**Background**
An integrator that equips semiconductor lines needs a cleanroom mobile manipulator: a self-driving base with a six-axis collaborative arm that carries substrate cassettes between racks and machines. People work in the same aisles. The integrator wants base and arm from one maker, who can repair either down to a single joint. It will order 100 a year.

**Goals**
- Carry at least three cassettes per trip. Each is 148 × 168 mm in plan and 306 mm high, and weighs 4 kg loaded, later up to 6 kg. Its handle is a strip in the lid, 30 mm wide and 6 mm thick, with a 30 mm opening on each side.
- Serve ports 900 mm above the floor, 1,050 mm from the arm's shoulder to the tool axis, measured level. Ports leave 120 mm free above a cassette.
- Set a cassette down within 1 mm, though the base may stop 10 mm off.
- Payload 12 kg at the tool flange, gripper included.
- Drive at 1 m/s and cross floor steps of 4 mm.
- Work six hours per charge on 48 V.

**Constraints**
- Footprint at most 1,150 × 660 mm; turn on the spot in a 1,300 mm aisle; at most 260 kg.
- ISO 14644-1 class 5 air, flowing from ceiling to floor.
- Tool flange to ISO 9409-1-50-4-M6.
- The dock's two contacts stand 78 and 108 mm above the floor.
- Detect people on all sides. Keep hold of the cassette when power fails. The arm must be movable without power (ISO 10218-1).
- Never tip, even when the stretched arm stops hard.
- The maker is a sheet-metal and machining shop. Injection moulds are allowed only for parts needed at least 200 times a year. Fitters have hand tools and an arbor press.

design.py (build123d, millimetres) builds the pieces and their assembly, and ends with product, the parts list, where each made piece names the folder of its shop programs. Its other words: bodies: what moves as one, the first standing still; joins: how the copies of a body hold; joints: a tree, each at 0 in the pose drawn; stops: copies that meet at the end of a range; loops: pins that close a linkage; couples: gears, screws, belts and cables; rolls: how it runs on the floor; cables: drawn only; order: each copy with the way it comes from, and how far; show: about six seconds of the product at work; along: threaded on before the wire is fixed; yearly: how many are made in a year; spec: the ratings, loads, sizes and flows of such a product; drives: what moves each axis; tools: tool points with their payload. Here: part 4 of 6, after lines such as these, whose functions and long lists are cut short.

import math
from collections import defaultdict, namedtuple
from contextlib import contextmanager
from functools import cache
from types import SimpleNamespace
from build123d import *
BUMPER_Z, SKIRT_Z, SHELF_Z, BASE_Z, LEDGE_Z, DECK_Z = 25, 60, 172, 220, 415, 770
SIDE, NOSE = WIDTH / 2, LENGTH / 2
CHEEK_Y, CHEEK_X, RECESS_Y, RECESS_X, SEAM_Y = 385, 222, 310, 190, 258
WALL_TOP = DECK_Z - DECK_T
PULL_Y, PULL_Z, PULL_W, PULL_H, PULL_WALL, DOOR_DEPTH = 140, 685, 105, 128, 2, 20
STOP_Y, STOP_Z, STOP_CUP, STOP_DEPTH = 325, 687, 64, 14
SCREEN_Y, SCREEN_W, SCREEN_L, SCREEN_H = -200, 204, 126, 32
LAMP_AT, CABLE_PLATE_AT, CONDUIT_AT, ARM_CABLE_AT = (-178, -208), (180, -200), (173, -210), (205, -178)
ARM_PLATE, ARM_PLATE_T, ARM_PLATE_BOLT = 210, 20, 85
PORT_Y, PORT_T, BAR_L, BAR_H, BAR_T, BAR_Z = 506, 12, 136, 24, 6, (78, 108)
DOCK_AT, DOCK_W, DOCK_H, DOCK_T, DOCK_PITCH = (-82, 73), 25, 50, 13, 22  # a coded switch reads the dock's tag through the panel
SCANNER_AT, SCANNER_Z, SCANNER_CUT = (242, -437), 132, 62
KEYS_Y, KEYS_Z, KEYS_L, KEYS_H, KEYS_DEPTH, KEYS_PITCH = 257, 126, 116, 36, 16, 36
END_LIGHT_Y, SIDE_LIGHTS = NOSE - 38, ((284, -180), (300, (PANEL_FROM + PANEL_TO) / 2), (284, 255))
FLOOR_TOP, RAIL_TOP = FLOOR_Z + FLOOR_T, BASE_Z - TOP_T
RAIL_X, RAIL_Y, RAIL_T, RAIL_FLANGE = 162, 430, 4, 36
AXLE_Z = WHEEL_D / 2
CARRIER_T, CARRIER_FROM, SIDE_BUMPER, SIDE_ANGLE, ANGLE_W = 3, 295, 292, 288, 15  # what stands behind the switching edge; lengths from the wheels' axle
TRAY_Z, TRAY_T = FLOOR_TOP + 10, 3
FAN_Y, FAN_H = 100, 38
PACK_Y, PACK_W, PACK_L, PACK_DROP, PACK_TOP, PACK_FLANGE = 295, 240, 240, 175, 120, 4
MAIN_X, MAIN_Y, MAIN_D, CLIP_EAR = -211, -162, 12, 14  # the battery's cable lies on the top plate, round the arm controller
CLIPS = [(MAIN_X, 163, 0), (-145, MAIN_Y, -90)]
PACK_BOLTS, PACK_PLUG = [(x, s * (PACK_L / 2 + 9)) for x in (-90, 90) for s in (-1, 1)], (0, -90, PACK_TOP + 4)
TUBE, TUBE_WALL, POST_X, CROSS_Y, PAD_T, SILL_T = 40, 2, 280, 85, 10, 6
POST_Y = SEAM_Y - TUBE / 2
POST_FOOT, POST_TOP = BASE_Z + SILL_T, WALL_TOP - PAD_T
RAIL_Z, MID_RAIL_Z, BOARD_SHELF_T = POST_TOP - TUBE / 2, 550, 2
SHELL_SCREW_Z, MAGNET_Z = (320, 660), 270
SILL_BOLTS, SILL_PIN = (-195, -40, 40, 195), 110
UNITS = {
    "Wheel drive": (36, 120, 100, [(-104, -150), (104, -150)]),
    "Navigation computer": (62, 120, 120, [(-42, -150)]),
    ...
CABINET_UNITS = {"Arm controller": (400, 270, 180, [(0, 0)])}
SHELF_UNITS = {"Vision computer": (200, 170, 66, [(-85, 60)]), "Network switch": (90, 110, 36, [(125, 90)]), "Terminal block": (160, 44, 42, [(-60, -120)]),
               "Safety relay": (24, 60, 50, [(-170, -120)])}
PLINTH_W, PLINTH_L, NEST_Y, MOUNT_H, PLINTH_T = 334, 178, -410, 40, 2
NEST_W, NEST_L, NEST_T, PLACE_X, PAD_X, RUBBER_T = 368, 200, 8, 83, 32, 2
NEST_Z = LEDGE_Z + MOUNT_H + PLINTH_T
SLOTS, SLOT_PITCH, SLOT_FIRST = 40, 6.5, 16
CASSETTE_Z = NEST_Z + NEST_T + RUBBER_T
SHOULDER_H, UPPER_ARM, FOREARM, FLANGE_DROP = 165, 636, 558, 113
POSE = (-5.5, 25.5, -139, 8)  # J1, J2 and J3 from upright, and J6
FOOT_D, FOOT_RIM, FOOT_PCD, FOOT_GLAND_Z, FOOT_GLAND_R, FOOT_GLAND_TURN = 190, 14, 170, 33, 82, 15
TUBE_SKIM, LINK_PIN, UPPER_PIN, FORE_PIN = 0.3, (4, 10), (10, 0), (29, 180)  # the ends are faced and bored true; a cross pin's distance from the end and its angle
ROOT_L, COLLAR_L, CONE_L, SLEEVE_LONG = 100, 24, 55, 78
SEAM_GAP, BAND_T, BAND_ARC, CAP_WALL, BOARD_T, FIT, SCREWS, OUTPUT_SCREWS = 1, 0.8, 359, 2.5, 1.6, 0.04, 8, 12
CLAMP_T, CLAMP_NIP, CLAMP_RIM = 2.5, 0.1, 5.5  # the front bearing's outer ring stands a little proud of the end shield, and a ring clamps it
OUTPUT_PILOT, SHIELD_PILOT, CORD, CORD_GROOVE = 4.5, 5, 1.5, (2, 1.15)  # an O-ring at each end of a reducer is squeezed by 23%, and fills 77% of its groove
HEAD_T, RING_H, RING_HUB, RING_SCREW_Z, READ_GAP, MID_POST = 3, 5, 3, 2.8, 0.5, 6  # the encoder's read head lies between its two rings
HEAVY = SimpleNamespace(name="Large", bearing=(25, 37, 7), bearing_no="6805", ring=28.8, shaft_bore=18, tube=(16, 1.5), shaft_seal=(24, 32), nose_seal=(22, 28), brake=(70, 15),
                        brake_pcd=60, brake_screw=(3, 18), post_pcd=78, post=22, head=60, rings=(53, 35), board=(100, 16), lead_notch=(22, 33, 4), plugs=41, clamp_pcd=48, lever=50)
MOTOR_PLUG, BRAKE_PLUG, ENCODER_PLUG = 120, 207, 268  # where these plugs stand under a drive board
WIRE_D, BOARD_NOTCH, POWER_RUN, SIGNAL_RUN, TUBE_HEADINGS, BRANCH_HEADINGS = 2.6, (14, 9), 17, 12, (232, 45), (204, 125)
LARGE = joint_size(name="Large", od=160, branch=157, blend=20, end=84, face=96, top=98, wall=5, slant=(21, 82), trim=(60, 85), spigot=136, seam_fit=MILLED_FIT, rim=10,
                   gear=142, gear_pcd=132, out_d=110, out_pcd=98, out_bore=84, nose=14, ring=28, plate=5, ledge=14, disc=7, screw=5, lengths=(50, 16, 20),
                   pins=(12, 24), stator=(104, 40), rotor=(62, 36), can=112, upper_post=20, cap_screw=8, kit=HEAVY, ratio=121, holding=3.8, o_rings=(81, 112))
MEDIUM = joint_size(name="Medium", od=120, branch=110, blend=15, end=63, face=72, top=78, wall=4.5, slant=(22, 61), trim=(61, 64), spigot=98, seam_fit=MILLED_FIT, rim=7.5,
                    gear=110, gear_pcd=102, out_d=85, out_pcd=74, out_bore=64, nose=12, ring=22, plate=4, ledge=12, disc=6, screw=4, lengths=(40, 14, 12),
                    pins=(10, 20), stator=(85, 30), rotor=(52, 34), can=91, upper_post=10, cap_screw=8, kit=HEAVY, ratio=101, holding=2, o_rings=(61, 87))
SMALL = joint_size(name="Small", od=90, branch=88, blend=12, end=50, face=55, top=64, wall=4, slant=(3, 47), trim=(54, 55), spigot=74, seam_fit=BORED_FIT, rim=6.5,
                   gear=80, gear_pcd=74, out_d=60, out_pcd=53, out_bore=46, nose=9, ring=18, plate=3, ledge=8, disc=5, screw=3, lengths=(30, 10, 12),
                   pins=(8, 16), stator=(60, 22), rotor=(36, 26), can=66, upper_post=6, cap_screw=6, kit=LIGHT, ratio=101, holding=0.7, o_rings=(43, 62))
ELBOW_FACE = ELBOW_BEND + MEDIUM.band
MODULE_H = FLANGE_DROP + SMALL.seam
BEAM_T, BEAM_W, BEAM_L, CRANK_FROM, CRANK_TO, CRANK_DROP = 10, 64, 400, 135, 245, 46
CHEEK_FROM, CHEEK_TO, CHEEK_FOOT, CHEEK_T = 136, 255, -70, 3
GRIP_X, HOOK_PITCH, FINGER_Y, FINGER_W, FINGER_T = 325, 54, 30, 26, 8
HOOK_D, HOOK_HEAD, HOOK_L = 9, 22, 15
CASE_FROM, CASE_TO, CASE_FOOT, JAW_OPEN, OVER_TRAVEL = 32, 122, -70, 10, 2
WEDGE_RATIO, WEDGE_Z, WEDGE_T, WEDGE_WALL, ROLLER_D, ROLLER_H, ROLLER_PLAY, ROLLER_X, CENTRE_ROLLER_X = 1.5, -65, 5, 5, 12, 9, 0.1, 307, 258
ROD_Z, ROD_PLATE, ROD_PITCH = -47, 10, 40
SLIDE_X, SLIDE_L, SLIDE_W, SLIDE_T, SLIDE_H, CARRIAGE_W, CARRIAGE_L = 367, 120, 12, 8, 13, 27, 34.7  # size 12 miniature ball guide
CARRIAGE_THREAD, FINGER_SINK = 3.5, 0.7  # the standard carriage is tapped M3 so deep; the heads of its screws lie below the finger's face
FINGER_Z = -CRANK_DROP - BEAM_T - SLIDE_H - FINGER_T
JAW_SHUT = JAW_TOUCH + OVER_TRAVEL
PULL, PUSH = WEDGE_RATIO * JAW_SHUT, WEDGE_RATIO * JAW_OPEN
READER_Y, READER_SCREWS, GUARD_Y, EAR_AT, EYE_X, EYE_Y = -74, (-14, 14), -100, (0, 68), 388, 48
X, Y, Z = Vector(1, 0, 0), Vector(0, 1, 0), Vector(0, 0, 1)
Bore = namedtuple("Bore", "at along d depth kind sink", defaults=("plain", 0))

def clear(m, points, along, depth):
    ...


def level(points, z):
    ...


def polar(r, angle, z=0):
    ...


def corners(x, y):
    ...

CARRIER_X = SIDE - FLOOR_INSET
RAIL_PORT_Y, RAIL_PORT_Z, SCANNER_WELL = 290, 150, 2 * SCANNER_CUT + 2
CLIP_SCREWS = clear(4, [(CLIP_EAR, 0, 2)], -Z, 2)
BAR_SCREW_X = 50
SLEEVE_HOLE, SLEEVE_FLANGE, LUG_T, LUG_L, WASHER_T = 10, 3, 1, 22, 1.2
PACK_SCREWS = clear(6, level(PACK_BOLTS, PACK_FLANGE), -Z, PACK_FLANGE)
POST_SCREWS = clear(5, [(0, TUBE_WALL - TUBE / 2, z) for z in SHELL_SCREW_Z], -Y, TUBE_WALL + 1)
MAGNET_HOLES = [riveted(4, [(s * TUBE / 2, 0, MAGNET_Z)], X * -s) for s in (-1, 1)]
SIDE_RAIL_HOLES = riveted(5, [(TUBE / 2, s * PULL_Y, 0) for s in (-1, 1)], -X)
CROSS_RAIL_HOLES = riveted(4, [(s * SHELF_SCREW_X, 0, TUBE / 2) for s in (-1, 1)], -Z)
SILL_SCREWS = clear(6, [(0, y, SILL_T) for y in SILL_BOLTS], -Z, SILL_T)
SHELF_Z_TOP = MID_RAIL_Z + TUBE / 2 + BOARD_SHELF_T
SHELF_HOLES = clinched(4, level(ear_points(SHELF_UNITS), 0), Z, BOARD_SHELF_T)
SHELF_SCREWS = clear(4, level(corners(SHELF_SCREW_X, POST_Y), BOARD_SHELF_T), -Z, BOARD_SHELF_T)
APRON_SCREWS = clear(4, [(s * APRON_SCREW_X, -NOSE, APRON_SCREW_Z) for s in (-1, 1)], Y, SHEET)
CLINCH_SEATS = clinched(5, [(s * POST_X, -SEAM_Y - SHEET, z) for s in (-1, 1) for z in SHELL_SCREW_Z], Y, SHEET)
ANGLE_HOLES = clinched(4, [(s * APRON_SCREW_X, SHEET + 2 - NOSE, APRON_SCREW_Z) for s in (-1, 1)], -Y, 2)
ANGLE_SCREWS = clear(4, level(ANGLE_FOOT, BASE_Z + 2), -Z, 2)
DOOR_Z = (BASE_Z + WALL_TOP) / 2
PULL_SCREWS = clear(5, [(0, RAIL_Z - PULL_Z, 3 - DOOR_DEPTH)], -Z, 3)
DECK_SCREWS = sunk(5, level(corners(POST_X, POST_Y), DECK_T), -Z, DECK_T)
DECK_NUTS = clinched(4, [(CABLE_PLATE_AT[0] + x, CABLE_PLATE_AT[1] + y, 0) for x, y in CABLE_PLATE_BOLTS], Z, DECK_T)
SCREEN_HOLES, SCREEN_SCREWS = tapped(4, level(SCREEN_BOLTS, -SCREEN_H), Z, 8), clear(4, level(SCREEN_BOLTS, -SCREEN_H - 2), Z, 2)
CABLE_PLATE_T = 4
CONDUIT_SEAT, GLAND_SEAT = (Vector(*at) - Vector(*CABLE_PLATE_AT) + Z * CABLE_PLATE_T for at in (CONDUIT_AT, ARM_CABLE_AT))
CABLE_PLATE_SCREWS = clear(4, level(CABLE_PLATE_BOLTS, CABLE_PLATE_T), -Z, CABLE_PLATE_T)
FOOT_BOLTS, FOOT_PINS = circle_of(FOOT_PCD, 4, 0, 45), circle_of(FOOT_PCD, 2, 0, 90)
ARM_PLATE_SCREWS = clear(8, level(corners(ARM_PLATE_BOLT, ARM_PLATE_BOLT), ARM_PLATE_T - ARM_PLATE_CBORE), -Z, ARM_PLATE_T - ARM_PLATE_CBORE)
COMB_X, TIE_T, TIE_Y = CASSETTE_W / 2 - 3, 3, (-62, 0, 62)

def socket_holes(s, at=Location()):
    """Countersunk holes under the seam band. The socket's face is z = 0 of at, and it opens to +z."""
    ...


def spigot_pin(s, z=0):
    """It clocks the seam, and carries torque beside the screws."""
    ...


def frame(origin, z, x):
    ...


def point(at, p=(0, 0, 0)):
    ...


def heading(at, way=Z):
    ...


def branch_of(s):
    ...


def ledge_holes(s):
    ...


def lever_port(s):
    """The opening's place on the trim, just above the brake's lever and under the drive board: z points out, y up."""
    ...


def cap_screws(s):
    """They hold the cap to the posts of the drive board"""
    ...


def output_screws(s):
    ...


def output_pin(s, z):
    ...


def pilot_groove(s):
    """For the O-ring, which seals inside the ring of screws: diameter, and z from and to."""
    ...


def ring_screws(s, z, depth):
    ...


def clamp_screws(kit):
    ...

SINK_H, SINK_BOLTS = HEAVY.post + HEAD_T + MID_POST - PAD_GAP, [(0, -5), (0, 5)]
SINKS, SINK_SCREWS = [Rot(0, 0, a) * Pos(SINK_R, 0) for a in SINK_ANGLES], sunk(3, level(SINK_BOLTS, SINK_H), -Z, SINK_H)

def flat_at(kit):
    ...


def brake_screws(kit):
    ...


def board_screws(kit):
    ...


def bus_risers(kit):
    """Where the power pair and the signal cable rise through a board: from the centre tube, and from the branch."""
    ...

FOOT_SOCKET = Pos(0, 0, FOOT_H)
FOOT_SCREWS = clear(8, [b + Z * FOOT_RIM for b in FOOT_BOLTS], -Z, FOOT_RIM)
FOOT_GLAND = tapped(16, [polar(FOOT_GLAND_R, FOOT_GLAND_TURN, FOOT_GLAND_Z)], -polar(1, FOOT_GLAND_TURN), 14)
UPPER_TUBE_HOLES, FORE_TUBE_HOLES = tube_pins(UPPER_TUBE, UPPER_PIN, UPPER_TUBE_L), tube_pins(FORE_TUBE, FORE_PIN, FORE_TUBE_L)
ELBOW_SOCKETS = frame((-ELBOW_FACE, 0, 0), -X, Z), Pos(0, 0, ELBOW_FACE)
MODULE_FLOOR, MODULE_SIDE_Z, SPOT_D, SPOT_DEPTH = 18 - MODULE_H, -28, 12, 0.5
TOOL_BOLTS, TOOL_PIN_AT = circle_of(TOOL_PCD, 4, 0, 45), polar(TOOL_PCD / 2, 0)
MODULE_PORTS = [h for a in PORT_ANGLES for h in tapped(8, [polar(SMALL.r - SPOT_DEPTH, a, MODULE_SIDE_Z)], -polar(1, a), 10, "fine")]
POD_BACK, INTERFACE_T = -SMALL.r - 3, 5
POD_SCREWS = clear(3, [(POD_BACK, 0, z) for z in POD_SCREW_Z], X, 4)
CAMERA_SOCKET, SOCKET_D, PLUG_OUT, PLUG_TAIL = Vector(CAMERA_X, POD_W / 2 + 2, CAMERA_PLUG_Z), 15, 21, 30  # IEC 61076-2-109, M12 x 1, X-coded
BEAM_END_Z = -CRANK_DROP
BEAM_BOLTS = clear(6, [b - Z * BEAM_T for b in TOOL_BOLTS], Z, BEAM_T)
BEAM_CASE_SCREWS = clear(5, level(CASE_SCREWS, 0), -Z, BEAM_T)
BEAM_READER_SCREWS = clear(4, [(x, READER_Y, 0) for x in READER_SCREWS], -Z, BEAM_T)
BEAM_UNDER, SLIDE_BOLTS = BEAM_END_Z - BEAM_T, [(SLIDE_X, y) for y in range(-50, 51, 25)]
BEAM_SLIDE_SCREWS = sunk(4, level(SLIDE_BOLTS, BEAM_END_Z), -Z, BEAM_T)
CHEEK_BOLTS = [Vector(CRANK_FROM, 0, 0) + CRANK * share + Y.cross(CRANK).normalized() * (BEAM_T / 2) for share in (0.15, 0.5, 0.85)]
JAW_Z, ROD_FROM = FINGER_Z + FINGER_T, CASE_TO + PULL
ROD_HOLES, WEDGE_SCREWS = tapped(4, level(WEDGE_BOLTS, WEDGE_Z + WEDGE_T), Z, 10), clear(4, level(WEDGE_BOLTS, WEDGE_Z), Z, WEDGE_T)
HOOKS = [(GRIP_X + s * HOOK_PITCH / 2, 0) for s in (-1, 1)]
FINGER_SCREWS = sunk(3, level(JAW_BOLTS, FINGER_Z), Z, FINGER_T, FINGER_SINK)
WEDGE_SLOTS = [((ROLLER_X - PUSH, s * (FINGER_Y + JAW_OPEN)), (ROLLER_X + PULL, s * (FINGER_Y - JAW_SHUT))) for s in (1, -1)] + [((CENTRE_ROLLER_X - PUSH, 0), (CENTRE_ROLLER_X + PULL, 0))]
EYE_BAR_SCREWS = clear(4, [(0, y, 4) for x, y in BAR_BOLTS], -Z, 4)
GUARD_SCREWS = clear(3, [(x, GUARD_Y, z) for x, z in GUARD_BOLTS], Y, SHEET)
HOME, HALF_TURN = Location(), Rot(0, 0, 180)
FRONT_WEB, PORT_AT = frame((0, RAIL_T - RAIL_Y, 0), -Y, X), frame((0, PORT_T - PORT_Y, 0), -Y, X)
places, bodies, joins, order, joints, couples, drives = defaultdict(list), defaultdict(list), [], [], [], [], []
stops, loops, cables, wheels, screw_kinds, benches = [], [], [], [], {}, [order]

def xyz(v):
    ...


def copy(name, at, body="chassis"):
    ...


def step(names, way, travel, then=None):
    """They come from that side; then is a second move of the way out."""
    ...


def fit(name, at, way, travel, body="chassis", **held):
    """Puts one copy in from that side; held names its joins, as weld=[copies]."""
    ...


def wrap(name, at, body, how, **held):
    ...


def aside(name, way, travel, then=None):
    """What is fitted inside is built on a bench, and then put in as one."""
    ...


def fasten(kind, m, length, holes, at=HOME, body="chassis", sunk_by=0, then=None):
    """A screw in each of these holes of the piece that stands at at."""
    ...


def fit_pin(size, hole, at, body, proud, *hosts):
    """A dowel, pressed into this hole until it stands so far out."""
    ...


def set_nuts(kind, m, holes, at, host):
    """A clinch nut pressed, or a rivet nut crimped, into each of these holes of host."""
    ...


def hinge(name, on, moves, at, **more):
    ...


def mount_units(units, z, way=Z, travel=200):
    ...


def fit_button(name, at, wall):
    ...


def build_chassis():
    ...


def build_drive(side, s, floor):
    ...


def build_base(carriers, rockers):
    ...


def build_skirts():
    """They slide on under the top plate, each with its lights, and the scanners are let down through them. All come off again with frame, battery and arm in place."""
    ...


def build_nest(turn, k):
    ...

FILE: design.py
def build_cabinet(top):
    mount_units(CABINET_UNITS, BASE_Z)
    for at in (Pos(x, y, BASE_Z) * Rot(0, 0, turn) for x, y, turn in CLIPS):
        fit("Cable clip", at, Z, 30)
        fasten("Cap screw", 4, 6, CLIP_SCREWS, at)
    stands = [Pos(x, y) * Rot(0, 0, 180 * (y > 0)) for x, y in corners(POST_X, POST_Y)]
    for k, turn in enumerate((HOME, HALF_TURN), 1):
        fit("Dowel 8x12", turn * Pos(POST_X, SILL_PIN, RAIL_TOP), Z, 20, press=[top])
        with aside(f"apron angle {k}", Z, 40):
            set_nuts("Clinch", 4, ANGLE_HOLES, turn, fit("Apron angle", turn, Z, 10))
        fasten("Button screw", 4, 8, ANGLE_SCREWS, turn)
    with aside("cabinet frame", Z, 600):
        cross = [fit("Cross rail", Pos(0, s * CROSS_Y, RAIL_Z), Z, 10) for s in (-1, 1)]
        fit("Arm pad", Pos(0, 0, POST_TOP), Z, 20, weld=cross)
        rails = [fit("Side rail", turn * Pos(POST_X, 0, RAIL_Z), heading(turn, X), 50, weld=cross) for turn in (HALF_TURN, HOME)]
        posts = [fit("Frame post", at, heading(at, -Y), 50, weld=[rails[point(at).X > 0]]) for at in stands]
        middle = [fit("Cross rail", Pos(0, s * POST_Y, MID_RAIL_Z), Y * s, 50, weld=posts[s > 0::2]) for s in (-1, 1)]
        for turn, pair in ((HALF_TURN, posts[:2]), (HOME, posts[2:])):
            fit("Frame sill", turn * Pos(POST_X, 0, BASE_Z), -Z, 20, weld=pair)
        for at, post in zip(stands, posts):
            fit("Post cap", at * Pos(0, 0, POST_TOP), Z, 20, weld=[post])
        for at, post in zip(stands, posts):
            set_nuts("Rivet", 4, MAGNET_HOLES[point(at).X * point(at).Y < 0], at, post)
        for s, turn, side, rail in zip((-1, 1), (HALF_TURN, HOME), rails, middle):
            set_nuts("Rivet", 5, SIDE_RAIL_HOLES, turn * Pos(POST_X, 0, RAIL_Z), side)
            set_nuts("Rivet", 4, CROSS_RAIL_HOLES, Pos(0, s * POST_Y, MID_RAIL_Z), rail)
    for turn in (HOME, HALF_TURN):
        fasten("Cap screw", 6, 12, SILL_SCREWS, turn * Pos(POST_X, 0, BASE_Z))
    shelf = Pos(0, 0, SHELF_Z_TOP - BOARD_SHELF_T)
    with aside("cabinet shelf", Z, 5, Y * -540):
        set_nuts("Clinch", 4, SHELF_HOLES, shelf, fit("Cabinet shelf", shelf, Z, 10))
        mount_units(SHELF_UNITS, SHELF_Z_TOP, Z, 80)
    fasten("Button screw", 4, 12, SHELF_SCREWS, shelf)
    pack = Pos(0, PACK_Y, BASE_Z)
    order.append({"put": [copy("Battery", pack)], "path": [[0, 0, PACK_DROP + 7], [0, 90, 0], [0, 0, 36], [0, 300, 0]]})  # under the frame's rail, over the apron angle
    fasten("Cap screw", 6, 10, PACK_SCREWS, pack)
    build_skirts()
    for k, turn in enumerate((HOME, HALF_TURN), 1):
        with aside(f"shell {k}", heading(turn, -Y), 300):
            apron = fit("Apron", turn, Z, 10)
            ledge = fit("Ledge", turn, heading(turn, -Y), 240, weld=[apron])
            fit("Recess liner", turn, heading(turn, -Y), 240, weld=[apron, ledge])
            set_nuts("Clinch", 5, CLINCH_SEATS, turn, apron)
            for s in (-1, 1):
                fit("Grommet", turn * Pos(s * PLACE_X, NEST_Y, LEDGE_Z), Z, 10, snap=[ledge])
            cup = turn * frame((-SIDE, -STOP_Y, STOP_Z), -X, Y)
            with aside(f"stop {k}", heading(cup), 70):
                fit("Stop cup", cup, heading(cup), 10, glue=[apron])
                fit_button("Stop button", cup * Pos(0, 0, -STOP_DEPTH), 2)
            build_nest(turn, k)
        fasten("Button screw", 4, 8, APRON_SCREWS, turn)
    for at in stands:
        fasten("Cap screw", 5, 8, POST_SCREWS, at, sunk_by=TUBE + 10, then=X * point(at).X)
    with aside("deck", Z, 60):
        deck = fit("Deck", Pos(0, 0, WALL_TOP), Z, 10)
        set_nuts("Clinch", 4, DECK_NUTS, Pos(0, 0, WALL_TOP), deck)
        screen = Pos(0, SCREEN_Y, DECK_Z)
        fit("Screen", screen, Z, 50)
        fit("Screen clamp", screen, -Z, 50)
        fasten("Cap screw", 4, 8, SCREEN_SCREWS, screen)
        step([copy(name, Pos(*LAMP_AT, DECK_Z)) for name in ("Lamp foot", "Lamp dome")], Z, 30)
        fit("Button nut", Pos(*LAMP_AT, WALL_TOP), -Z, 30)
        plate = Pos(*CABLE_PLATE_AT, DECK_Z)
        fit("Cable plate", plate, Z, 20)
        fasten("Button screw", 4, 12, CABLE_PLATE_SCREWS, plate)
        fit("Cable gland", plate * Pos(GLAND_SEAT), Z, 20)
        fit("Conduit gland", plate * Pos(CONDUIT_SEAT), Z, 30)
        fit("Conduit nut", plate * Pos(CONDUIT_SEAT - Z * CABLE_PLATE_T), -Z, 30)
    fasten("Sunk screw", 5, 12, DECK_SCREWS, Pos(0, 0, WALL_TOP))
    for k, turn in enumerate((HOME, HALF_TURN), 1):
        out = heading(turn, X)
        magnets = [fit("Door magnet", turn * frame((POST_X + TUBE / 2, s * POST_Y, MAGNET_Z), X, Y), out, 30) for s in (-1, 1)]
        pulls = [turn * frame((SIDE, s * PULL_Y, PULL_Z), X, Y) for s in (-1, 1)]
        with aside(f"door {k}", out, 40):
            door = fit("Door", turn * frame((SIDE, 0, DOOR_Z), -X, -Y), out, 10, magnet=magnets)
            for at in pulls:
                fit("Door pull", at, out, 30, glue=[door])
        for at in pulls:
            fasten("Button screw", 5, 16, PULL_SCREWS, at)


# The arm's frames: each housing has z toward its cap and x along its branch
FOOT_AT = Pos(0, 0, DECK_Z + ARM_PLATE_T)
SIDE_STEP, ELBOW_STEP, WRIST_STEP = LARGE.face - LARGE.seam, ELBOW_FACE - MEDIUM.seam, SMALL.face - SMALL.seam
AT_SHOULDER = FOOT_AT * Pos(0, 0, SHOULDER_H) * Rot(0, 0, POSE[0])
AT_UPPER = AT_SHOULDER * Pos(-SIDE_STEP, 0, 0) * Rot(-POSE[1], 0, 0)
AT_FORE = AT_UPPER * Pos(ELBOW_STEP, 0, UPPER_ARM) * Rot(-POSE[2], 0, 0)
AT_WRIST = AT_FORE * Pos(-WRIST_STEP, 0, FOREARM) * Rot(POSE[1] + POSE[2], 0, 0)
AT_HEAD = AT_WRIST * Pos(0, -WRIST_STEP, 0)
AT_MODULE = AT_HEAD * Pos(0, 0, SMALL.seam) * Rot(0, 0, POSE[3])
AT_TOOL, CAMERA_PLUG_AT = AT_MODULE * Pos(0, 0, -MODULE_H), AT_MODULE * frame(CAMERA_SOCKET, Y, X)
Axle = namedtuple("Axle", "name size at body socket mate limit now torque speed")
J1_AT, J5_AT, J6_AT = AT_SHOULDER * frame((0, 0, 0), Z, -X), AT_WRIST * frame((0, 0, 0), Y, X), AT_HEAD * frame((0, 0, 0), Z, Y)
AXES = [  # torque: what the strain-wave unit bears on average and at its peak, N m
    Axle("J1", LARGE, J1_AT, "shoulder", FOOT_AT * FOOT_SOCKET, "chassis", 270, POSE[0], (281, 459), 120),
    Axle("J2", LARGE, AT_UPPER * frame((0, 0, 0), -X, Z), "upper arm", J1_AT * branch_of(LARGE), "shoulder", 180, POSE[1], (281, 459), 120),
    Axle("J3", MEDIUM, AT_UPPER * frame((0, 0, UPPER_ARM), -X, -Z), "upper arm", AT_FORE * ELBOW_SOCKETS[0], "forearm", 166, POSE[2], (140, 204), 180),
    Axle("J4", SMALL, AT_FORE * frame((0, 0, FOREARM), X, -Z), "forearm", J5_AT * branch_of(SMALL), "wrist 1", 180, 90 + POSE[1] + POSE[2], (51, 70), 180),
    Axle("J5", SMALL, J5_AT, "wrist 1", J6_AT * branch_of(SMALL), "wrist 2", 180, 90, (51, 70), 180),
    Axle("J6", SMALL, J6_AT, "wrist 2", AT_MODULE, "hand", 270, POSE[3], (51, 70), 180),
]
housings = {}


def fit_spigot_pin(s, at, body, host, z=0):
    fit_pin((s.screw, s.pins[0]), spigot_pin(s, z)[0], at, body, s.pins[0] / 2 - 0.5, host)


def build_joint(j, way):
    """One module, built on the bench from both mouths of its housing, and then put on the arm from that side."""
    s, kit, at, spin = j.size, j.size.kit, j.at, f"{j.name} rotor"
    up, out, m, low = heading(at), j.socket * Pos(0, 0, -s.seam), s.screw, at * HALF_TURN  # low: flats and set screws face the low side of the slanted mouth

    def bearing(z):
        rings = [copy(f"Bearing {kit.bearing_no} inner", at * Pos(0, 0, z), spin), copy(f"Bearing {kit.bearing_no} outer", at * Pos(0, 0, z), j.body)]
        step(rings, up, 60)
        return rings

    def encoder_ring(name, z, body, seat, screw_l):
        fit(f"{kit.name} {name}", low * Pos(0, 0, z), up, 60, body)
        fit(f"Set screw M3x{screw_l}", low * frame((seat + screw_l, 0, z + RING_SCREW_Z), X, Z), heading(low, X), 20, body)

    def spacers(length, z):
        step([copy(f"Spacer M3x{length}", at * Pos(b + Z * z), j.body) for b in board_screws(kit)], up, 60)

    with aside(f"{j.name} module", way, 60):
        housings[j.name] = fit(f"{s.name} housing", at, up, 10, j.body)
        fit_pin((m, s.pins[1]), ledge_holes(s)[-1], at, j.body, s.pins[1] / 2 + s.plate, housings[j.name])
        with aside(f"{j.name} stator", -up, 130):
            can = fit(f"{s.name} motor can", at, -up, 10, j.body)
            coil = fit(f"{s.name} stator", at, -up, 70, j.body, glue=[can])
        fit(f"{kit.name} wave spring", at * Pos(0, 0, s.rear + kit.bearing[2]), -up, 130, j.body)
        with aside(f"{j.name} rotor", -up, 160):
            shield = fit(f"{s.name} end shield", at, -up, 10, j.body)
            front, clamp = bearing(s.front), at * Pos(0, 0, s.shield_top + CLAMP_NIP)
            fit(f"{kit.name} bearing clamp", clamp, up, 20, j.body)
            fasten("Sunk screw", 3, 8, clamp_screws(kit), clamp, j.body)
            with aside(f"{j.name} shaft", up, 70):
                shaft = fit(f"{s.name} rotor shaft", low, up, 10, spin)
                magnets = fit(f"{s.name} rotor", at, -up, 110, spin, glue=[shaft])
                rear = bearing(s.rear)
            joins.extend([[front[1], shield, "press"], [front[0], shaft, "press"], [rear[0], shaft, "press"]])
            fit(f"{kit.name} snap ring", at * Pos(0, 0, s.front), -up, 60, spin, snap=[shaft])
            fit(f"{kit.name} shaft seal", at * Pos(0, 0, s.hub_to + 0.5), -up, 60, j.body, press=[shield])
        fit(f"O-ring {s.o_rings[1]}x{CORD}", at * Pos(0, 0, s.ring1 - CORD_GROOVE[1] / 2), -up, 60, j.body)
        gear = [copy(f"{s.name} gear ring", at, j.body), copy(f"{s.name} gear output", out, j.mate), copy(f"{s.name} wave generator", low, spin)]
        step(gear, -up, 60)
        joins.append([gear[2], shaft, "glue"])
        fasten("Cap screw", m, s.lengths[0], ring_screws(s, s.ring0, s.ring), at, j.body)
        fit(f"{s.name} output seal", at, -up, 20, j.body, press=[housings[j.name]])
        with aside(f"{j.name} output", -up, 170):
            flange = fit(f"{s.name} output flange", out, -up, 10, j.mate)
            fit_pin((m, s.pins[0]), Bore(output_pin(s, s.out), -Z, m, 0), out, j.mate, s.pins[0] - s.disc, flange)  # down to the anvil under the flange's back
            fit(f"{kit.name} nose seal", out * Pos(0, 0, s.hub_from - 1) * Rot(180, 0, 0), up, 20, j.mate, press=[flange])
            wrap(f"O-ring {s.o_rings[0]}x{CORD}", out * Pos(0, 0, sum(pilot_groove(s)[1:]) / 2), j.mate, "opened")
            fit_spigot_pin(s, out, j.mate, flange, s.seam)
        fasten("Cap screw", m, s.lengths[1], output_screws(s), out, j.mate)
        back = Pos(0, 0, s.back)
        step([copy(f"{s.name} brake", at * back, j.body), copy(f"{s.name} brake disc", low * back, spin)], up, 80)
        fasten("Cap screw", *kit.brake_screw, brake_screws(kit), at * back, j.body)
        encoder_ring("motor encoder", s.head - READ_GAP - RING_H, spin, flat_at(kit), 12)
        spacers(kit.post, s.back)
        with aside(f"{j.name} read head", up, 50):
            head = fit(f"{kit.name} encoder head", at * Pos(0, 0, s.head), up, 10, j.body)
            fit(f"{kit.name} tube bush", at * Pos(0, 0, s.head), up, 10, j.body, press=[head])
        # The centre tube is bonded only now, with a wicking compound: the read head's bush holds it on the axis while it cures
        fit(f"{s.name} centre tube", out, up, 160, j.mate, glue=[flange])
        fit(f"{kit.name} wire bush", out * Pos(0, 0, s.out - s.disc), -up, 20, j.mate, press=[flange])
        encoder_ring("output encoder", s.head + HEAD_T + READ_GAP, j.mate, kit.tube[0] / 2, RING_HUB)
        spacers(MID_POST, s.head + HEAD_T)
        for seat in (at * back * place for place in SINKS if kit is HEAVY):
            bar = fit("Heat bar", seat, up, 60, j.body)
            fasten("Sunk screw", 3, 35, SINK_SCREWS, seat, j.body)
            fit("Gap pad", seat * Pos(0, 0, SINK_H), up, 30, j.body, glue=[bar])
        fit(f"{kit.name} drive board", at * Pos(0, 0, s.board), up, 50, j.body)
        spacers(s.upper_post, s.board + BOARD_T)
    carried = j.name in ("J1", "J2")  # their housings turn, and their outputs stand
    # The arm's own range; the controller also keeps it clear of the cabinet and of itself
    hinge(j.name, *((j.mate, j.body) if carried else (j.body, j.mate)), at * Pos(0, 0, s.ring0), range=[-j.limit - j.now, j.limit - j.now])
    hinge(spin, j.body, spin, at)
    couples.append({"follows": spin, "drive": j.name, "ratio": -s.ratio if carried else s.ratio, "between": [gear[2], gear[0] if carried else gear[1]], "unit": True})
    drives.append({"joint": j.name, "by": [coil, magnets], "rated": j.torque[0], "peak": j.torque[1], "speed": j.speed, "brake": True})


def close_seam(s, at, body, host, band="band"):
    fasten("Sunk screw", s.screw, s.lengths[2], socket_holes(s), at, body, 30)
    wrap(f"{s.name} {band}", at, body, "opened", clamp=[host])


UPPER_CLAMPS = [AT_UPPER * Pos(0, 0, z) * Rot(0, 0, turn) for z, turn in ((225, 75), (450, 50))]
FORE_CLAMPS = [AT_FORE * Pos(0, 0, z) * Rot(0, 0, turn) for z, turn in ((138, 63), (412, 157))]


def build_link(name, body, ends, length, holes, clamps):
    """A tube with two conduit holders on it, and a collar bonded and pinned into each end. ends: the name, joint size and frame of each collar."""
    along, place = heading(ends[0][2]), ends[0][2] * Pos(0, 0, length)
    with aside(f"{name} link", along, 40):
        tube = fit(f"{name} tube", place, along, 10, body)
        for at, way in zip(clamps, (-along, along)):
            fit(f"{name} clamp", at, way, 120, body, clamp=[tube])
        for (piece, s, at), hole in zip(ends, holes):
            collar = fit(piece, at, -heading(at), 50, body, glue=[tube])
            fit_pin(LINK_PIN, hole, place, body, 0, collar)
            fit_spigot_pin(s, at, body, collar)


def build_arm():
    j1, j2, j3, j4, j5, j6 = AXES
    branch = {j.name: j.at * branch_of(j.size) for j in AXES}
    plate = fit("Arm plate", Pos(0, 0, DECK_Z), Z, 30)
    fasten("Cap screw", 8, 25, ARM_PLATE_SCREWS, Pos(0, 0, DECK_Z))
    for b in FOOT_PINS:
        fit("Dowel 8x20", FOOT_AT * Pos(b - Z * 12), Z, 30, press=[plate])
    foot = fit("Arm foot", FOOT_AT, Z, 30)
    fasten("Cap screw", 8, 30, FOOT_SCREWS, FOOT_AT)
    gland = FOOT_AT * frame(FOOT_GLAND[0].at, -FOOT_GLAND[0].along, Z.cross(FOOT_GLAND[0].along))
    fit("Cable gland", gland, heading(gland), 30)
    build_joint(j1, Z)
    close_seam(LARGE, j1.socket, "chassis", foot)
    build_joint(j2, heading(j2.at))
    close_seam(LARGE, j2.socket, "shoulder", housings["J1"])
    build_link("Upper arm", "upper arm", [("Upper arm root", LARGE, branch["J2"]), ("Upper arm collar", MEDIUM, branch["J3"])], ROOT_L, UPPER_TUBE_HOLES, UPPER_CLAMPS)
    close_seam(LARGE, branch["J2"], "upper arm", housings["J2"], "dark band")
    build_joint(j3, -heading(branch["J3"]))
    close_seam(MEDIUM, branch["J3"], "upper arm", housings["J3"])
    with aside("forearm", -heading(j3.at), 30):
        elbow = fit("Elbow", AT_FORE, Z, 10, "forearm")
        build_link("Forearm", "forearm", [("Elbow collar", MEDIUM, AT_FORE * ELBOW_SOCKETS[1]), ("Wrist collar", SMALL, branch["J4"])], CONE_L, FORE_TUBE_HOLES, FORE_CLAMPS)
        close_seam(MEDIUM, AT_FORE * ELBOW_SOCKETS[1], "forearm", elbow)
    close_seam(MEDIUM, j3.socket, "forearm", elbow)
    for j, band in ((j4, "dark band"), (j5, "band"), (j6, "band")):
        build_joint(j, -heading(branch[j.name]))
        close_seam(SMALL, branch[j.name], j.body, housings[j.name], band)
    with aside("end module", -Z, 30):
        module = fit("End module", AT_MODULE, Z, 10, "hand")
        fit("Tool interface", AT_MODULE * Pos(0, 0, MODULE_FLOOR), Z, 60, "hand", glue=[module])
        for name, h in zip(["Module key"] * 3 + ["Tool socket"], MODULE_PORTS):
            fit(name, AT_MODULE * Plane(h.at, z_dir=-h.along).location, heading(AT_MODULE, -h.along), 20, "hand")
    close_seam(SMALL, AT_MODULE, "hand", module)
    pod = fit("Camera pod", AT_MODULE, heading(AT_MODULE, -X), 40, "hand")
    fasten("Cap screw", 3, 10, POD_SCREWS, AT_MODULE, "hand", 50)
    fit("Camera", AT_MODULE, -Z, 60, "hand", glue=[pod])
    for j in AXES:  # cap and trim come off as one
        wedge = fit(f"{j.size.name} trim", j.at, heading(j.at), 90, j.body)
        fit(f"{j.size.name} cap", j.at, heading(j.at), 90, j.body, glue=[wedge])
        fasten("Button screw", 3, j.size.cap_screw, cap_screws(j.size), j.at, j.body, j.size.top - j.size.post_top)
        port = j.at * lever_port(j.size)
        fit("Lever plug", port, heading(port), 12, j.body, press=[wedge])
    return module


def build_gripper(module):
    at, eye = AT_TOOL, Pos(*EAR_AT)
    fit("Dowel 6x12", at * Pos(TOOL_PIN_AT - Z * 6), -Z, 20, "hand", press=[module])
    with aside("gripper", -Z, 60):
        beam = fit("Gripper beam", at, Z, 10, "hand")
        fit("Pilot plug", at, Z, 20, "hand", press=[beam])
        fit("Conduit elbow", at * eye, Z, 30, "hand")
        fit("Conduit nut", at * eye * Pos(0, 0, -BEAM_T), -Z, 30, "hand")
        jaws = {"jaw": at * Pos(0, FINGER_Y), "second jaw": at * Pos(0, -FINGER_Y)}
        unit = [copy("Gripper case", at, "hand"), copy("Gripper rod", at, "wedge")]
        step(unit, -Z, 60)
        fasten("Button screw", 5, 18, BEAM_CASE_SCREWS, at, "hand")
        step([copy("Jaw rail", at, "hand")] + [copy("Gripper jaw", place, body) for body, place in jaws.items()], -Z, 30)
        fasten("Sunk screw", 4, 16, BEAM_SLIDE_SCREWS, at, "hand")
        fit("Cam roller", at * frame((CENTRE_ROLLER_X, 0, BEAM_UNDER), -Z, X), -Z, 20, "hand")
        wedge = fit("Wedge plate", at, -Z, 30, "wedge")
        fasten("Cap screw", 4, 12, WEDGE_SCREWS, at, "wedge")
        joints.append({"name": "wedge", "type": "slide", "on": "hand", "moves": "wedge", "at": xyz(point(at, (CASE_TO, 0, ROD_Z))), "axis": xyz(heading(at, X)), "range": [-PULL, PUSH]})
        stops.extend({"joint": "wedge", "at": end, "between": unit[::-1]} for end in (-PULL, PUSH))
        drives.append({"joint": "wedge", "by": unit, "rated": 200, "peak": 200, "speed": 75, "brake": True})
        for (body, place), s, (a, b) in zip(jaws.items(), (1, -1), WEDGE_SLOTS):
            with aside(f"{body} finger", -Z, 30):
                fit("Finger", place, -Z, 10, body)
                roller = fit("Cam roller", place * Pos(ROLLER_X, 0, JAW_Z), Z, 20, body)
            fasten("Sunk screw", 3, 10, FINGER_SCREWS, place * Pos(0, 0, FINGER_SINK), body)
            for x, y in HOOKS:
                for name in ("Hook cone", "Hook"):
                    fit(name, place * Pos(x, y, FINGER_Z), -Z, 20, body)
            fasten("Sunk screw", 4, 22, clear(4, level(HOOKS, FINGER_Z - HOOK_L), Z, HOOK_L), place, body)
            joints.append({"name": body, "type": "slide", "on": "hand", "moves": body, "at": xyz(point(place, (SLIDE_X, 0, JAW_Z))), "axis": xyz(heading(at, Y * s)),
                           "range": [-JAW_SHUT, JAW_OPEN]})
            stops.extend({"joint": body, "at": end, "between": [roller, wedge]} for end in (-JAW_SHUT, JAW_OPEN))
            loops.append({"between": ["wedge", body], "type": "slot", "at": xyz(point(place, (ROLLER_X, 0, WEDGE_Z + WEDGE_T / 2))), "axis": xyz(heading(at)),
                          "along": xyz(heading(at, (Vector(b) - Vector(a)).normalized()))})
        for s in (-1, 1):
            cheek = at * frame((0, s * (BEAM_W + CHEEK_T) / 2 + CHEEK_T / 2, 0), -Y, X)
            fit("Beam cheek", cheek, heading(at, Y * s), 30, "hand")
            fasten("Button screw", 3, 10, clear(3, [b + Y * (s * (BEAM_W / 2 + CHEEK_T)) for b in CHEEK_BOLTS], Y * -s, CHEEK_T), at, "hand")
        fit("Reader guard", at, -Z, 70, "hand")
        fit("Code reader", at, -Z, 70, "hand")
        fasten("Button screw", 4, 18, BEAM_READER_SCREWS, at, "hand")
        fasten("Button screw", 3, 6, GUARD_SCREWS, at, "hand")
        bar = at * Pos(EYE_X, 0, BEAM_END_Z)
        fit("Sensor bar", bar, Z, 20, "hand")
        fasten("Cap screw", 4, 12, EYE_BAR_SCREWS, bar, "hand")
        for s in (-1, 1):
            fit("Grip sensor", bar * Pos(0, s * EYE_Y), Z, 30, "hand")
    fasten("Cap screw", 6, 20, BEAM_BOLTS, at, "hand", 60)
    fit("Camera plug", CAMERA_PLUG_AT, heading(CAMERA_PLUG_AT), 20, "hand")


def load_cassette():
    at = Pos(PLACE_X, NEST_Y, CASSETTE_Z)
    parts = [copy("Cassette", at, "cassette")] + [copy("Cassette tie", at * turn * Pos(COMB_X, y), "cassette") for turn in (HOME, HALF_TURN) for y in TIE_Y]
    parts += [copy("Substrate", at * Pos(0, 0, SLOT_FIRST + k * SLOT_PITCH), "cassette") for k in range(SLOTS)]
    step(parts, Z, 320)
    joints.append({"name": "cassette lift", "type": "slide", "on": "chassis", "moves": "cassette", "at": xyz(point(at)), "axis": [0, 0, 1], "range": [0, 240], "loose": True,
                   "after": {"J1": -60}})


floor_copy, bumper_rails = build_chassis()
build_cabinet(build_base(bumper_rails, [build_drive("left", 1, floor_copy), build_drive("right", -1, floor_copy)]))
build_gripper(build_arm())
load_cassette()


# ================================================================ cables
def lead(d, finish, *corners):
    """Straight runs between these corners, with bends of three diameters. A corner is a point of the chassis, or (body, point)."""
    owners = [c[0] if isinstance(c[0], str) else "chassis" for c in map(tuple, corners)]
    spots = [Vector(c[1] if isinstance(tuple(c)[0], str) else c) for c in corners]
    runs = [b - a for a, b in zip(spots, spots[1:])]
    through = [[owners[0], xyz(spots[0]), xyz(runs[0].normalized())]]
    for body, p, before, after in zip(owners[1:], spots[1:], runs, runs[1:]):
        t = max(0.5, 3 * d * math.tan(math.radians(before.get_angle(after) / 2)))
        for way, s in ((before.normalized(), -1), (after.normalized(), 1)):
            if (p + way * s * t - Vector(through[-1][1])).dot(way) > 0.2:
                through.append([body, xyz(p + way * s * t), xyz(way)])
    if (spots[-1] - Vector(through[-1][1])).length < 0.2:
        through.pop()
    cables.append({"d": d, "finish": finish, "through": through + [[owners[-1], xyz(spots[-1]), xyz(runs[-1].normalized())]]})


def hose(d, finish, *stations):
    """A free curve through (body, frame, point, direction)."""
    cables.append({"d": d, "finish": finish, "through": [[body, xyz(point(at, p)), xyz(heading(at, way).normalized())] for body, at, p, way in stations]})


def on(body, at, *points):
    return [(body, point(at, p)) for p in points]


def plug(name, end, dx=0, k=0):
    """The mouth of a unit's front (-1) or rear (+1) plug."""
    z, (w, l, h, spots) = next((z, units[name]) for z, units in ((TRAY_Z + TRAY_T, UNITS), (BASE_Z, CABINET_UNITS), (SHELF_Z_TOP, SHELF_UNITS)) if name in units)
    return Vector(spots[k][0] + dx, spots[k][1] + end * l / 4, z + h)


def over(p, z):
    return Vector(p.X, p.Y, z)


def jumper(d, finish, a, b, z):
    lead(d, finish, a, over(a, z), over(b, z), b)


def to_plug(d, finish, corners, b):
    """Runs on at the height of the last corner, and drops into the plug."""
    lead(d, finish, *corners, over(b, Vector(corners[-1]).Z), b)


POWER, LOW, DATA, SAFETY = "orange rubber", "grey rubber", "blue rubber", "yellow rubber"
RISER_Y, DUCT_Z, OVER_PLATE, LOFT_Z, RAIL_GAP, LIGHT_RUN = -175, 198, 242, SHELF_Z_TOP + 108, RAIL_X - 36, (306, 158)


def wire_power():
    pack, main = Vector(0, PACK_Y, BASE_Z) + Vector(PACK_PLUG), plug("Fuse block", 1, -29)
    z, high, down = BASE_Z + MAIN_D / 2 + 1, pack.Z + 3 * MAIN_D + 2, MAIN_X + 6 * MAIN_D
    to_plug(MAIN_D, POWER, [pack, over(pack, high), (down, pack.Y, high), (down, pack.Y, z), (MAIN_X, pack.Y, z), (MAIN_X, MAIN_Y, z), (main.X, MAIN_Y, z)], main)
    jumper(7, POWER, plug("Fuse block", -1, -43), plug("Contactor", 1), 135)
    jumper(7, POWER, plug("Contactor", -1), plug("Contactor", -1, 0, 1), 135)
    jumper(7, POWER, plug("Contactor", 1, 0, 1), plug("Fuse block", -1), 135)
    for k, dx in ((0, -43), (1, 43)):
        jumper(6, POWER, plug("Fuse block", 1, dx), plug("Wheel drive", -1, 0, k), 182)
    feed, arm = plug("Fuse block", 1, 22), plug("Arm controller", -1, 40)
    to_plug(8, POWER, [feed, over(feed, OVER_PLATE), (arm.X, RISER_Y, OVER_PLATE), (arm.X, RISER_Y, 430)], arm)
    for s, z in zip((-1, 1), BAR_Z):
        y = PORT_T - PORT_Y + SLEEVE_FLANGE + 3
        to_plug(6, POWER, [(s * (BAR_SCREW_X - LUG_L), y, z), (s * 9, y, z), (s * 9, -450, z), (s * 9, -450, 148), (s * 9, -412, 148)], plug("Contactor", -1, 7 * s, 2))
    for end in (-1, 1):
        jumper(3, POWER, plug("Precharge unit", end), plug("Contactor", -end, 9, 1), 120 + 2 * end)
    jumper(7, POWER, plug("Contactor", 1, 0, 2), plug("Fuse block", -1, 39), 135)
    jumper(5, POWER, plug("Fuse block", 1, 5), plug("Converter", -1, 8), 130)
    for k, (side, s) in enumerate((("right", -1), ("left", 1))):
        start = plug("Wheel drive", 1, 0, k)
        lead(7, POWER, start, over(start, 185), (f"{side} swing", (s * 60, 0, 185)), (f"{side} swing", (s * 60, 0, AXLE_Z + 30)))


def riser(d, finish, a, z, x, b):
    """From the base up through the top plate and the shelf."""
    to_plug(d, finish, [a, over(a, z), (x, RISER_Y, z), (x, RISER_Y, LOFT_Z)], b)

def wire_controls():
    jumper(4, LOW, plug("Converter", 1, -16), plug("Navigation computer", 1, 20), 190)
    jumper(4, LOW, plug("Converter", -1, -8), plug("Safety controller", 1, 24), 174)
    jumper(5, DATA, plug("Navigation computer", -1, 14), plug("Safety controller", 1, 12), DUCT_Z + 14)
    pack, z = Vector(19, PACK_Y, BASE_Z) + Vector(PACK_PLUG), BASE_Z + 2.5
    to_plug(4, DATA, [pack, over(pack, pack.Z + 20), (-MAIN_X - 40, pack.Y, pack.Z + 20), (-MAIN_X - 40, pack.Y, z), (-MAIN_X, pack.Y, z), (-MAIN_X, MAIN_Y, z), (106, MAIN_Y, z),
                      (106, MAIN_Y, DUCT_Z - 6)], plug("Navigation computer", 1, 2))
    riser(5, LOW, plug("Converter", 1, 12), 170, 70, plug("Terminal block", -1, 66))
    riser(5, DATA, plug("Navigation computer", -1, 20), DUCT_Z, 82, plug("Network switch", -1, -20))
    for k, dx in ((0, -18), (1, 8)):
        jumper(4, DATA, plug("Navigation computer", 1, dx), plug("Wheel drive", 1, 9 - 18 * k, k), DUCT_Z + 6)
        jumper(3, SAFETY, plug("Safety controller", 1, 6 * k - 24), plug("Wheel drive", -1, 8 * (2 * k - 1), k), DUCT_Z + 8)
    for k in range(3):
        jumper(3, SAFETY, plug("Safety controller", -1, 24 - 6 * k), plug("Contactor", -1, -10 - 3 * (k == 2), k), 172 + 5 * k)
    jumper(3, SAFETY, plug("Safety controller", -1, 4), plug("Precharge unit", -1, 3), 168)
    riser(3, SAFETY, plug("Safety controller", 1, 20), 178, 94, plug("Safety relay", -1, -3))
    jumper(4, LOW, plug("Terminal block", -1, -66), plug("Safety relay", -1, 3), LOFT_Z - 40)
    logic = plug("Arm controller", -1, 80)
    to_plug(4, LOW, [logic, over(logic, 440), (95, -140, 440), (95, -140, LOFT_Z - 40)], plug("Terminal block", 1, 45))
    guard = plug("Safety controller", 1, 16)
    to_plug(4, SAFETY, [guard, over(guard, OVER_PLATE), (guard.X, RISER_Y, OVER_PLATE), (guard.X, RISER_Y, 420)], plug("Arm controller", -1, -50))
    jumper(4, LOW, plug("Terminal block", 1, -20), plug("Vision computer", -1), LOFT_Z - 15)
    jumper(4, DATA, plug("Vision computer", -1, -70), plug("Safety relay", 1, 4), LOFT_Z - 24)
    jumper(4, LOW, plug("Terminal block", 1, 66), plug("Network switch", -1), LOFT_Z - 30)
    jumper(5, DATA, plug("Network switch", 1, -20), plug("Vision computer", 1, 70), LOFT_Z - 15)
    arm = plug("Arm controller", -1, 110)
    to_plug(5, DATA, [arm, over(arm, 430), (110, -140, 430), (110, -140, LOFT_Z - 20)], plug("Network switch", -1, 20))
    to_plug(6, DATA, [(0, SCREEN_Y, DECK_Z - SCREEN_H), (0, SCREEN_Y, LOFT_Z + 22)], plug("Vision computer", -1, 60))
    to_plug(4, LOW, [(*LAMP_AT, DECK_Z - 18), (*LAMP_AT, LOFT_Z + 16)], plug("Vision computer", -1, -80))
    jumper(4, LOW, Vector(40, FAN_Y - 55, FLOOR_TOP + FAN_H), plug("Converter", 1, -2), 140)
    for k, (x, y) in enumerate(corners(PLACE_X, -NEST_Y)):
        *up, z = (x, 190, LEDGE_Z - 16) if y > 0 else (130 + 4 * k, RISER_Y, OVER_PLATE + 10)
        to_plug(4, LOW, [(x, y, NEST_Z + NEST_T - 32), (x, y, z), (*up, z), (*up, LOFT_Z + 10)], plug("Vision computer", 1 if y > 0 else -1, 8 * k - 60))


def wire_safety():
    port = RAIL_PORT_Y
    for k, (finish, unit, end, dxs) in enumerate(((SAFETY, "Safety controller", 1, (8, -10)), (DATA, "Navigation computer", -1, (2, -4)))):
        z, high = RAIL_PORT_Z - 8 + 12 * k, 190 + 6 * k
        out = [Vector(*SCANNER_AT, z) + polar(r, 150) for r in (54, 70)]  # in the scanner's blind quarter
        x, y = out[1].X, -port - 20 + 40 * k
        to_plug(5, finish, [*out, (x, y, z), (-12, y, z), (-12, y, high)], plug(unit, end, dxs[0]))
        to_plug(5, finish, [*[(-p.X, -p.Y, z) for p in out], (-x, port + 30, z), (-RAIL_GAP, port - 25, z), (-RAIL_GAP, -50, z), (-RAIL_GAP, -50, high), (-RAIL_GAP, -250 + 110 * k, high)],
                plug(unit, end, dxs[1]))
    dock = point(PORT_AT, (DOCK_AT[0], DOCK_AT[1] + DOCK_H / 2, -DOCK_T / 2))
    to_plug(4, SAFETY, [dock, over(dock, 150), (-55, -450, 150), (-55, -408, 150), (-55, -408, 178)], plug("Safety controller", -1, -1))
    slit = -(CARRIER_FROM + SIDE_ANGLE) / 2
    to_plug(4, SAFETY, [(-CARRIER_X, slit, 48), (-295, slit, 48), (-295, slit, 163), (-190, slit, 163), (-115, slit, 176)], plug("Safety controller", -1, -24))
    back, gap = SIDE - STOP_DEPTH - 34, SEAM_Y + 25
    to_plug(4, SAFETY, [(-back, -STOP_Y, STOP_Z), (24 - back, -STOP_Y, STOP_Z), (24 - back, -gap, STOP_Z), (24 - back, -gap, 260)], plug("Safety controller", -1, -14))
    to_plug(4, SAFETY, [(back, STOP_Y, STOP_Z), (back - 24, STOP_Y, STOP_Z), (back - 24, gap, STOP_Z), (back - 24, gap, 420), (back - 24, -gap, 420), (back - 24, -gap, 270)],
            plug("Safety controller", -1, -6))
    ends = plug("Converter", 1, 21), plug("Safety controller", 1, 0), plug("Safety controller", 1, -5), plug("Fuse block", 1, 33), plug("Wheel drive", 1, 9, 1)
    for k, end in enumerate(ends):  # power button, stop button, and the key switch's three
        start, z = Vector(SIDE - KEYS_DEPTH - 35.7, KEYS_Y + (min(k, 2) - 1) * KEYS_PITCH, KEYS_Z - 1.3 + 5 * (k - 3) * (k > 1)), 140 + 6 * (k + (k > 2))
        to_plug(4, (LOW, SAFETY, LOW, POWER, POWER)[k], [start, start - X * 20, (210, port - 20, z), (RAIL_GAP, port - 20, z), (RAIL_GAP, -40, z), (RAIL_GAP, -40, 186 + 4 * k)], end)
    jumper(3, POWER, plug("Wheel drive", 1, 5, 1), plug("Wheel drive", 1, -9), DUCT_Z + 10)


def wire_lights():
    run_x, run_z = LIGHT_RUN
    for s in (-1, 1):
        for k, (x, y) in enumerate(SIDE_LIGHTS):
            z = run_z - 4.5 * k
            along = [(s * run_x, y - 15, z), (s * run_x, -RAIL_PORT_Y, z)]
            to_plug(4, LOW, [(s * x, y, SHELF_Z), (s * x, y, z), *along, (s * 110, -RAIL_PORT_Y, z), (s * 110, -RAIL_PORT_Y, 183)],
                    plug("Navigation computer", -1, 4.5 * k + 7 * s - 15))
    to_plug(4, LOW, [(0, -END_LIGHT_Y, SHELF_Z), (0, -END_LIGHT_Y, run_z), (0, -300, run_z), (0, -300, 186)], plug("Navigation computer", -1, 8))
    behind = PACK_Y + PACK_L / 2 + 5.5
    to_plug(4, LOW, [(0, END_LIGHT_Y, SHELF_Z), (0, END_LIGHT_Y, run_z), (0, behind, run_z), (RAIL_GAP, behind, run_z), (RAIL_GAP, -20, run_z), (RAIL_GAP, -20, DUCT_Z)],
            plug("Navigation computer", 1, 14))


def bus_wire(j, side, k):
    """Wire k (plus, minus, signal) where it rises from the centre tube (side 0) or the branch (1), and from there over into its plug. Returns its foot and its stations."""
    signal, r = k == 2, 3 * WIRE_D + 0.2
    way, z = polar(1, (TUBE_HEADINGS, BRANCH_HEADINGS)[side][signal]), j.size.board + BOARD_T + WIRE_D
    foot = bus_risers(j.size.kit)[side][signal] + Z.cross(way) * (-1.4, 1.4, 0)[k]
    return foot, [(j.body, j.at, over(foot, z - r), Z), (j.body, j.at, over(foot + way * r, z), way), (j.body, j.at, over(foot + way * (POWER_RUN, SIGNAL_RUN)[signal], z), way)]


def tube_run(j, k):
    """From the mouth of a joint's centre tube to the board."""
    foot, rest = bus_wire(j, 0, k)
    return [(j.mate, j.at, over(foot, j.size.out - j.size.disc), Z), *rest]


def branch_run(j, k):
    """From the board, past the motor, toward the branch."""
    foot, rest = bus_wire(j, 1, k)
    past = {"Large": [(58, 27, 1), (76, 6, 2)], "Medium": [(50.5, 28, 0.2), (57, 12, 0.8)], "Small": [(37, 24, 0.2), (40, 11, 0.5)]}[j.size.name]
    return against(rest) + [(j.body, j.at, (x, 2.8 * (1 - (1, 2, 0)[k]), z), (lean, 0, -1)) for x, z, lean in past]


def against(run):
    return [(body, at, p, -Vector(way)) for body, at, p, way in reversed(run)]


def wire_arm():
    j1, j2, j3, j4, j5, j6 = AXES
    arm, gland, out = plug("Arm controller", -1, 160), Vector(*ARM_CABLE_AT), polar(1, FOOT_GLAND_TURN)
    entry = FOOT_GLAND[0].at
    hose(10, "black rubber", ("chassis", HOME, arm, Z), ("chassis", HOME, over(gland, MID_RAIL_Z), Z), ("chassis", HOME, over(gland, DECK_Z + 30), Z), ("chassis", HOME, (212, -110, 830), (0.05, 1, -0.1)),
         ("chassis", HOME, (176, 10, 820), (-0.75, 0.65, 0.1)), ("chassis", FOOT_AT, entry + out * 25, -out), ("chassis", FOOT_AT, entry - out * 30, -out))
    deck = MODULE_FLOOR + INTERFACE_T
    for k, finish in enumerate(("red rubber", "black rubber", DATA)):
        y = 2.8 * (k - 1)
        hose(WIRE_D, finish, ("chassis", FOOT_AT, entry - out * 30 + Z.cross(out) * y, -out), *tube_run(j1, k))
        hose(WIRE_D, finish, *branch_run(j1, k), *tube_run(j2, k))
        hose(WIRE_D, finish, *branch_run(j2, k), ("upper arm", AT_UPPER, (0, y, 200), Z), ("upper arm", AT_UPPER, (-4, y, UPPER_ARM - 110), Z), *against(branch_run(j3, k)))
        hose(WIRE_D, finish, *against(tube_run(j3, k)), ("forearm", AT_FORE, (0, y, ELBOW_FACE), Z), ("forearm", AT_FORE, (0, y, FOREARM - 80), Z), *against(branch_run(j4, k)))
        for inner, outer in ((j4, j5), (j5, j6)):
            hose(WIRE_D, finish, *against(tube_run(inner, k)), *against(branch_run(outer, k)))
        hose(WIRE_D, finish, *against(tube_run(j6, k)), ("hand", j6.at, over(bus_wire(j6, 0, k)[0], SMALL.seam + deck), -Z))
    for h in MODULE_PORTS:
        for pin in (h.at + Z.cross(h.along) * s for s in (-1, 1)):
            lead(1.5, LOW, *on("hand", AT_MODULE, pin + h.along * 11, pin + h.along * 24, over(pin + h.along * 24, deck)))
    for j in AXES:
        s, kit = j.size, j.size.kit
        d, pitch = (WIRE_D, 6) if kit is HEAVY else (1.6, 3)
        for side in (polar(pitch * k, MOTOR_PLUG + 90) for k in (-1, 0, 1)):
            low, high = (polar(r, MOTOR_PLUG) + side for r in (kit.plugs - 3, kit.plugs))
            hose(d, POWER, *[(j.body, j.at, over(p, z), Z) for p, z in ((low, s.stator1), (low, s.rear), (high, s.back + 10), (high, s.board))])
        flat = [(kit.head / 2, s.head + HEAD_T / 2), (kit.plugs + 6, s.head + HEAD_T / 2), (kit.plugs + 6, s.board - 1), (kit.plugs + 2, s.board - 1)]
        lead(0.3, "white rubber", *on(j.body, j.at, *[polar(r, ENCODER_PLUG, z) for r, z in flat]))
        for side in (polar(1, BRAKE_PLUG + turn) for turn in (-2, 2)):
            hose(1.3, LOW, (j.body, j.at, side * kit.brake[0] / 2 + Z * (s.back + 6), side), (j.body, j.at, side * kit.plugs + Z * (s.back + 12), Z), (j.body, j.at, side * kit.plugs + Z * s.board, Z))
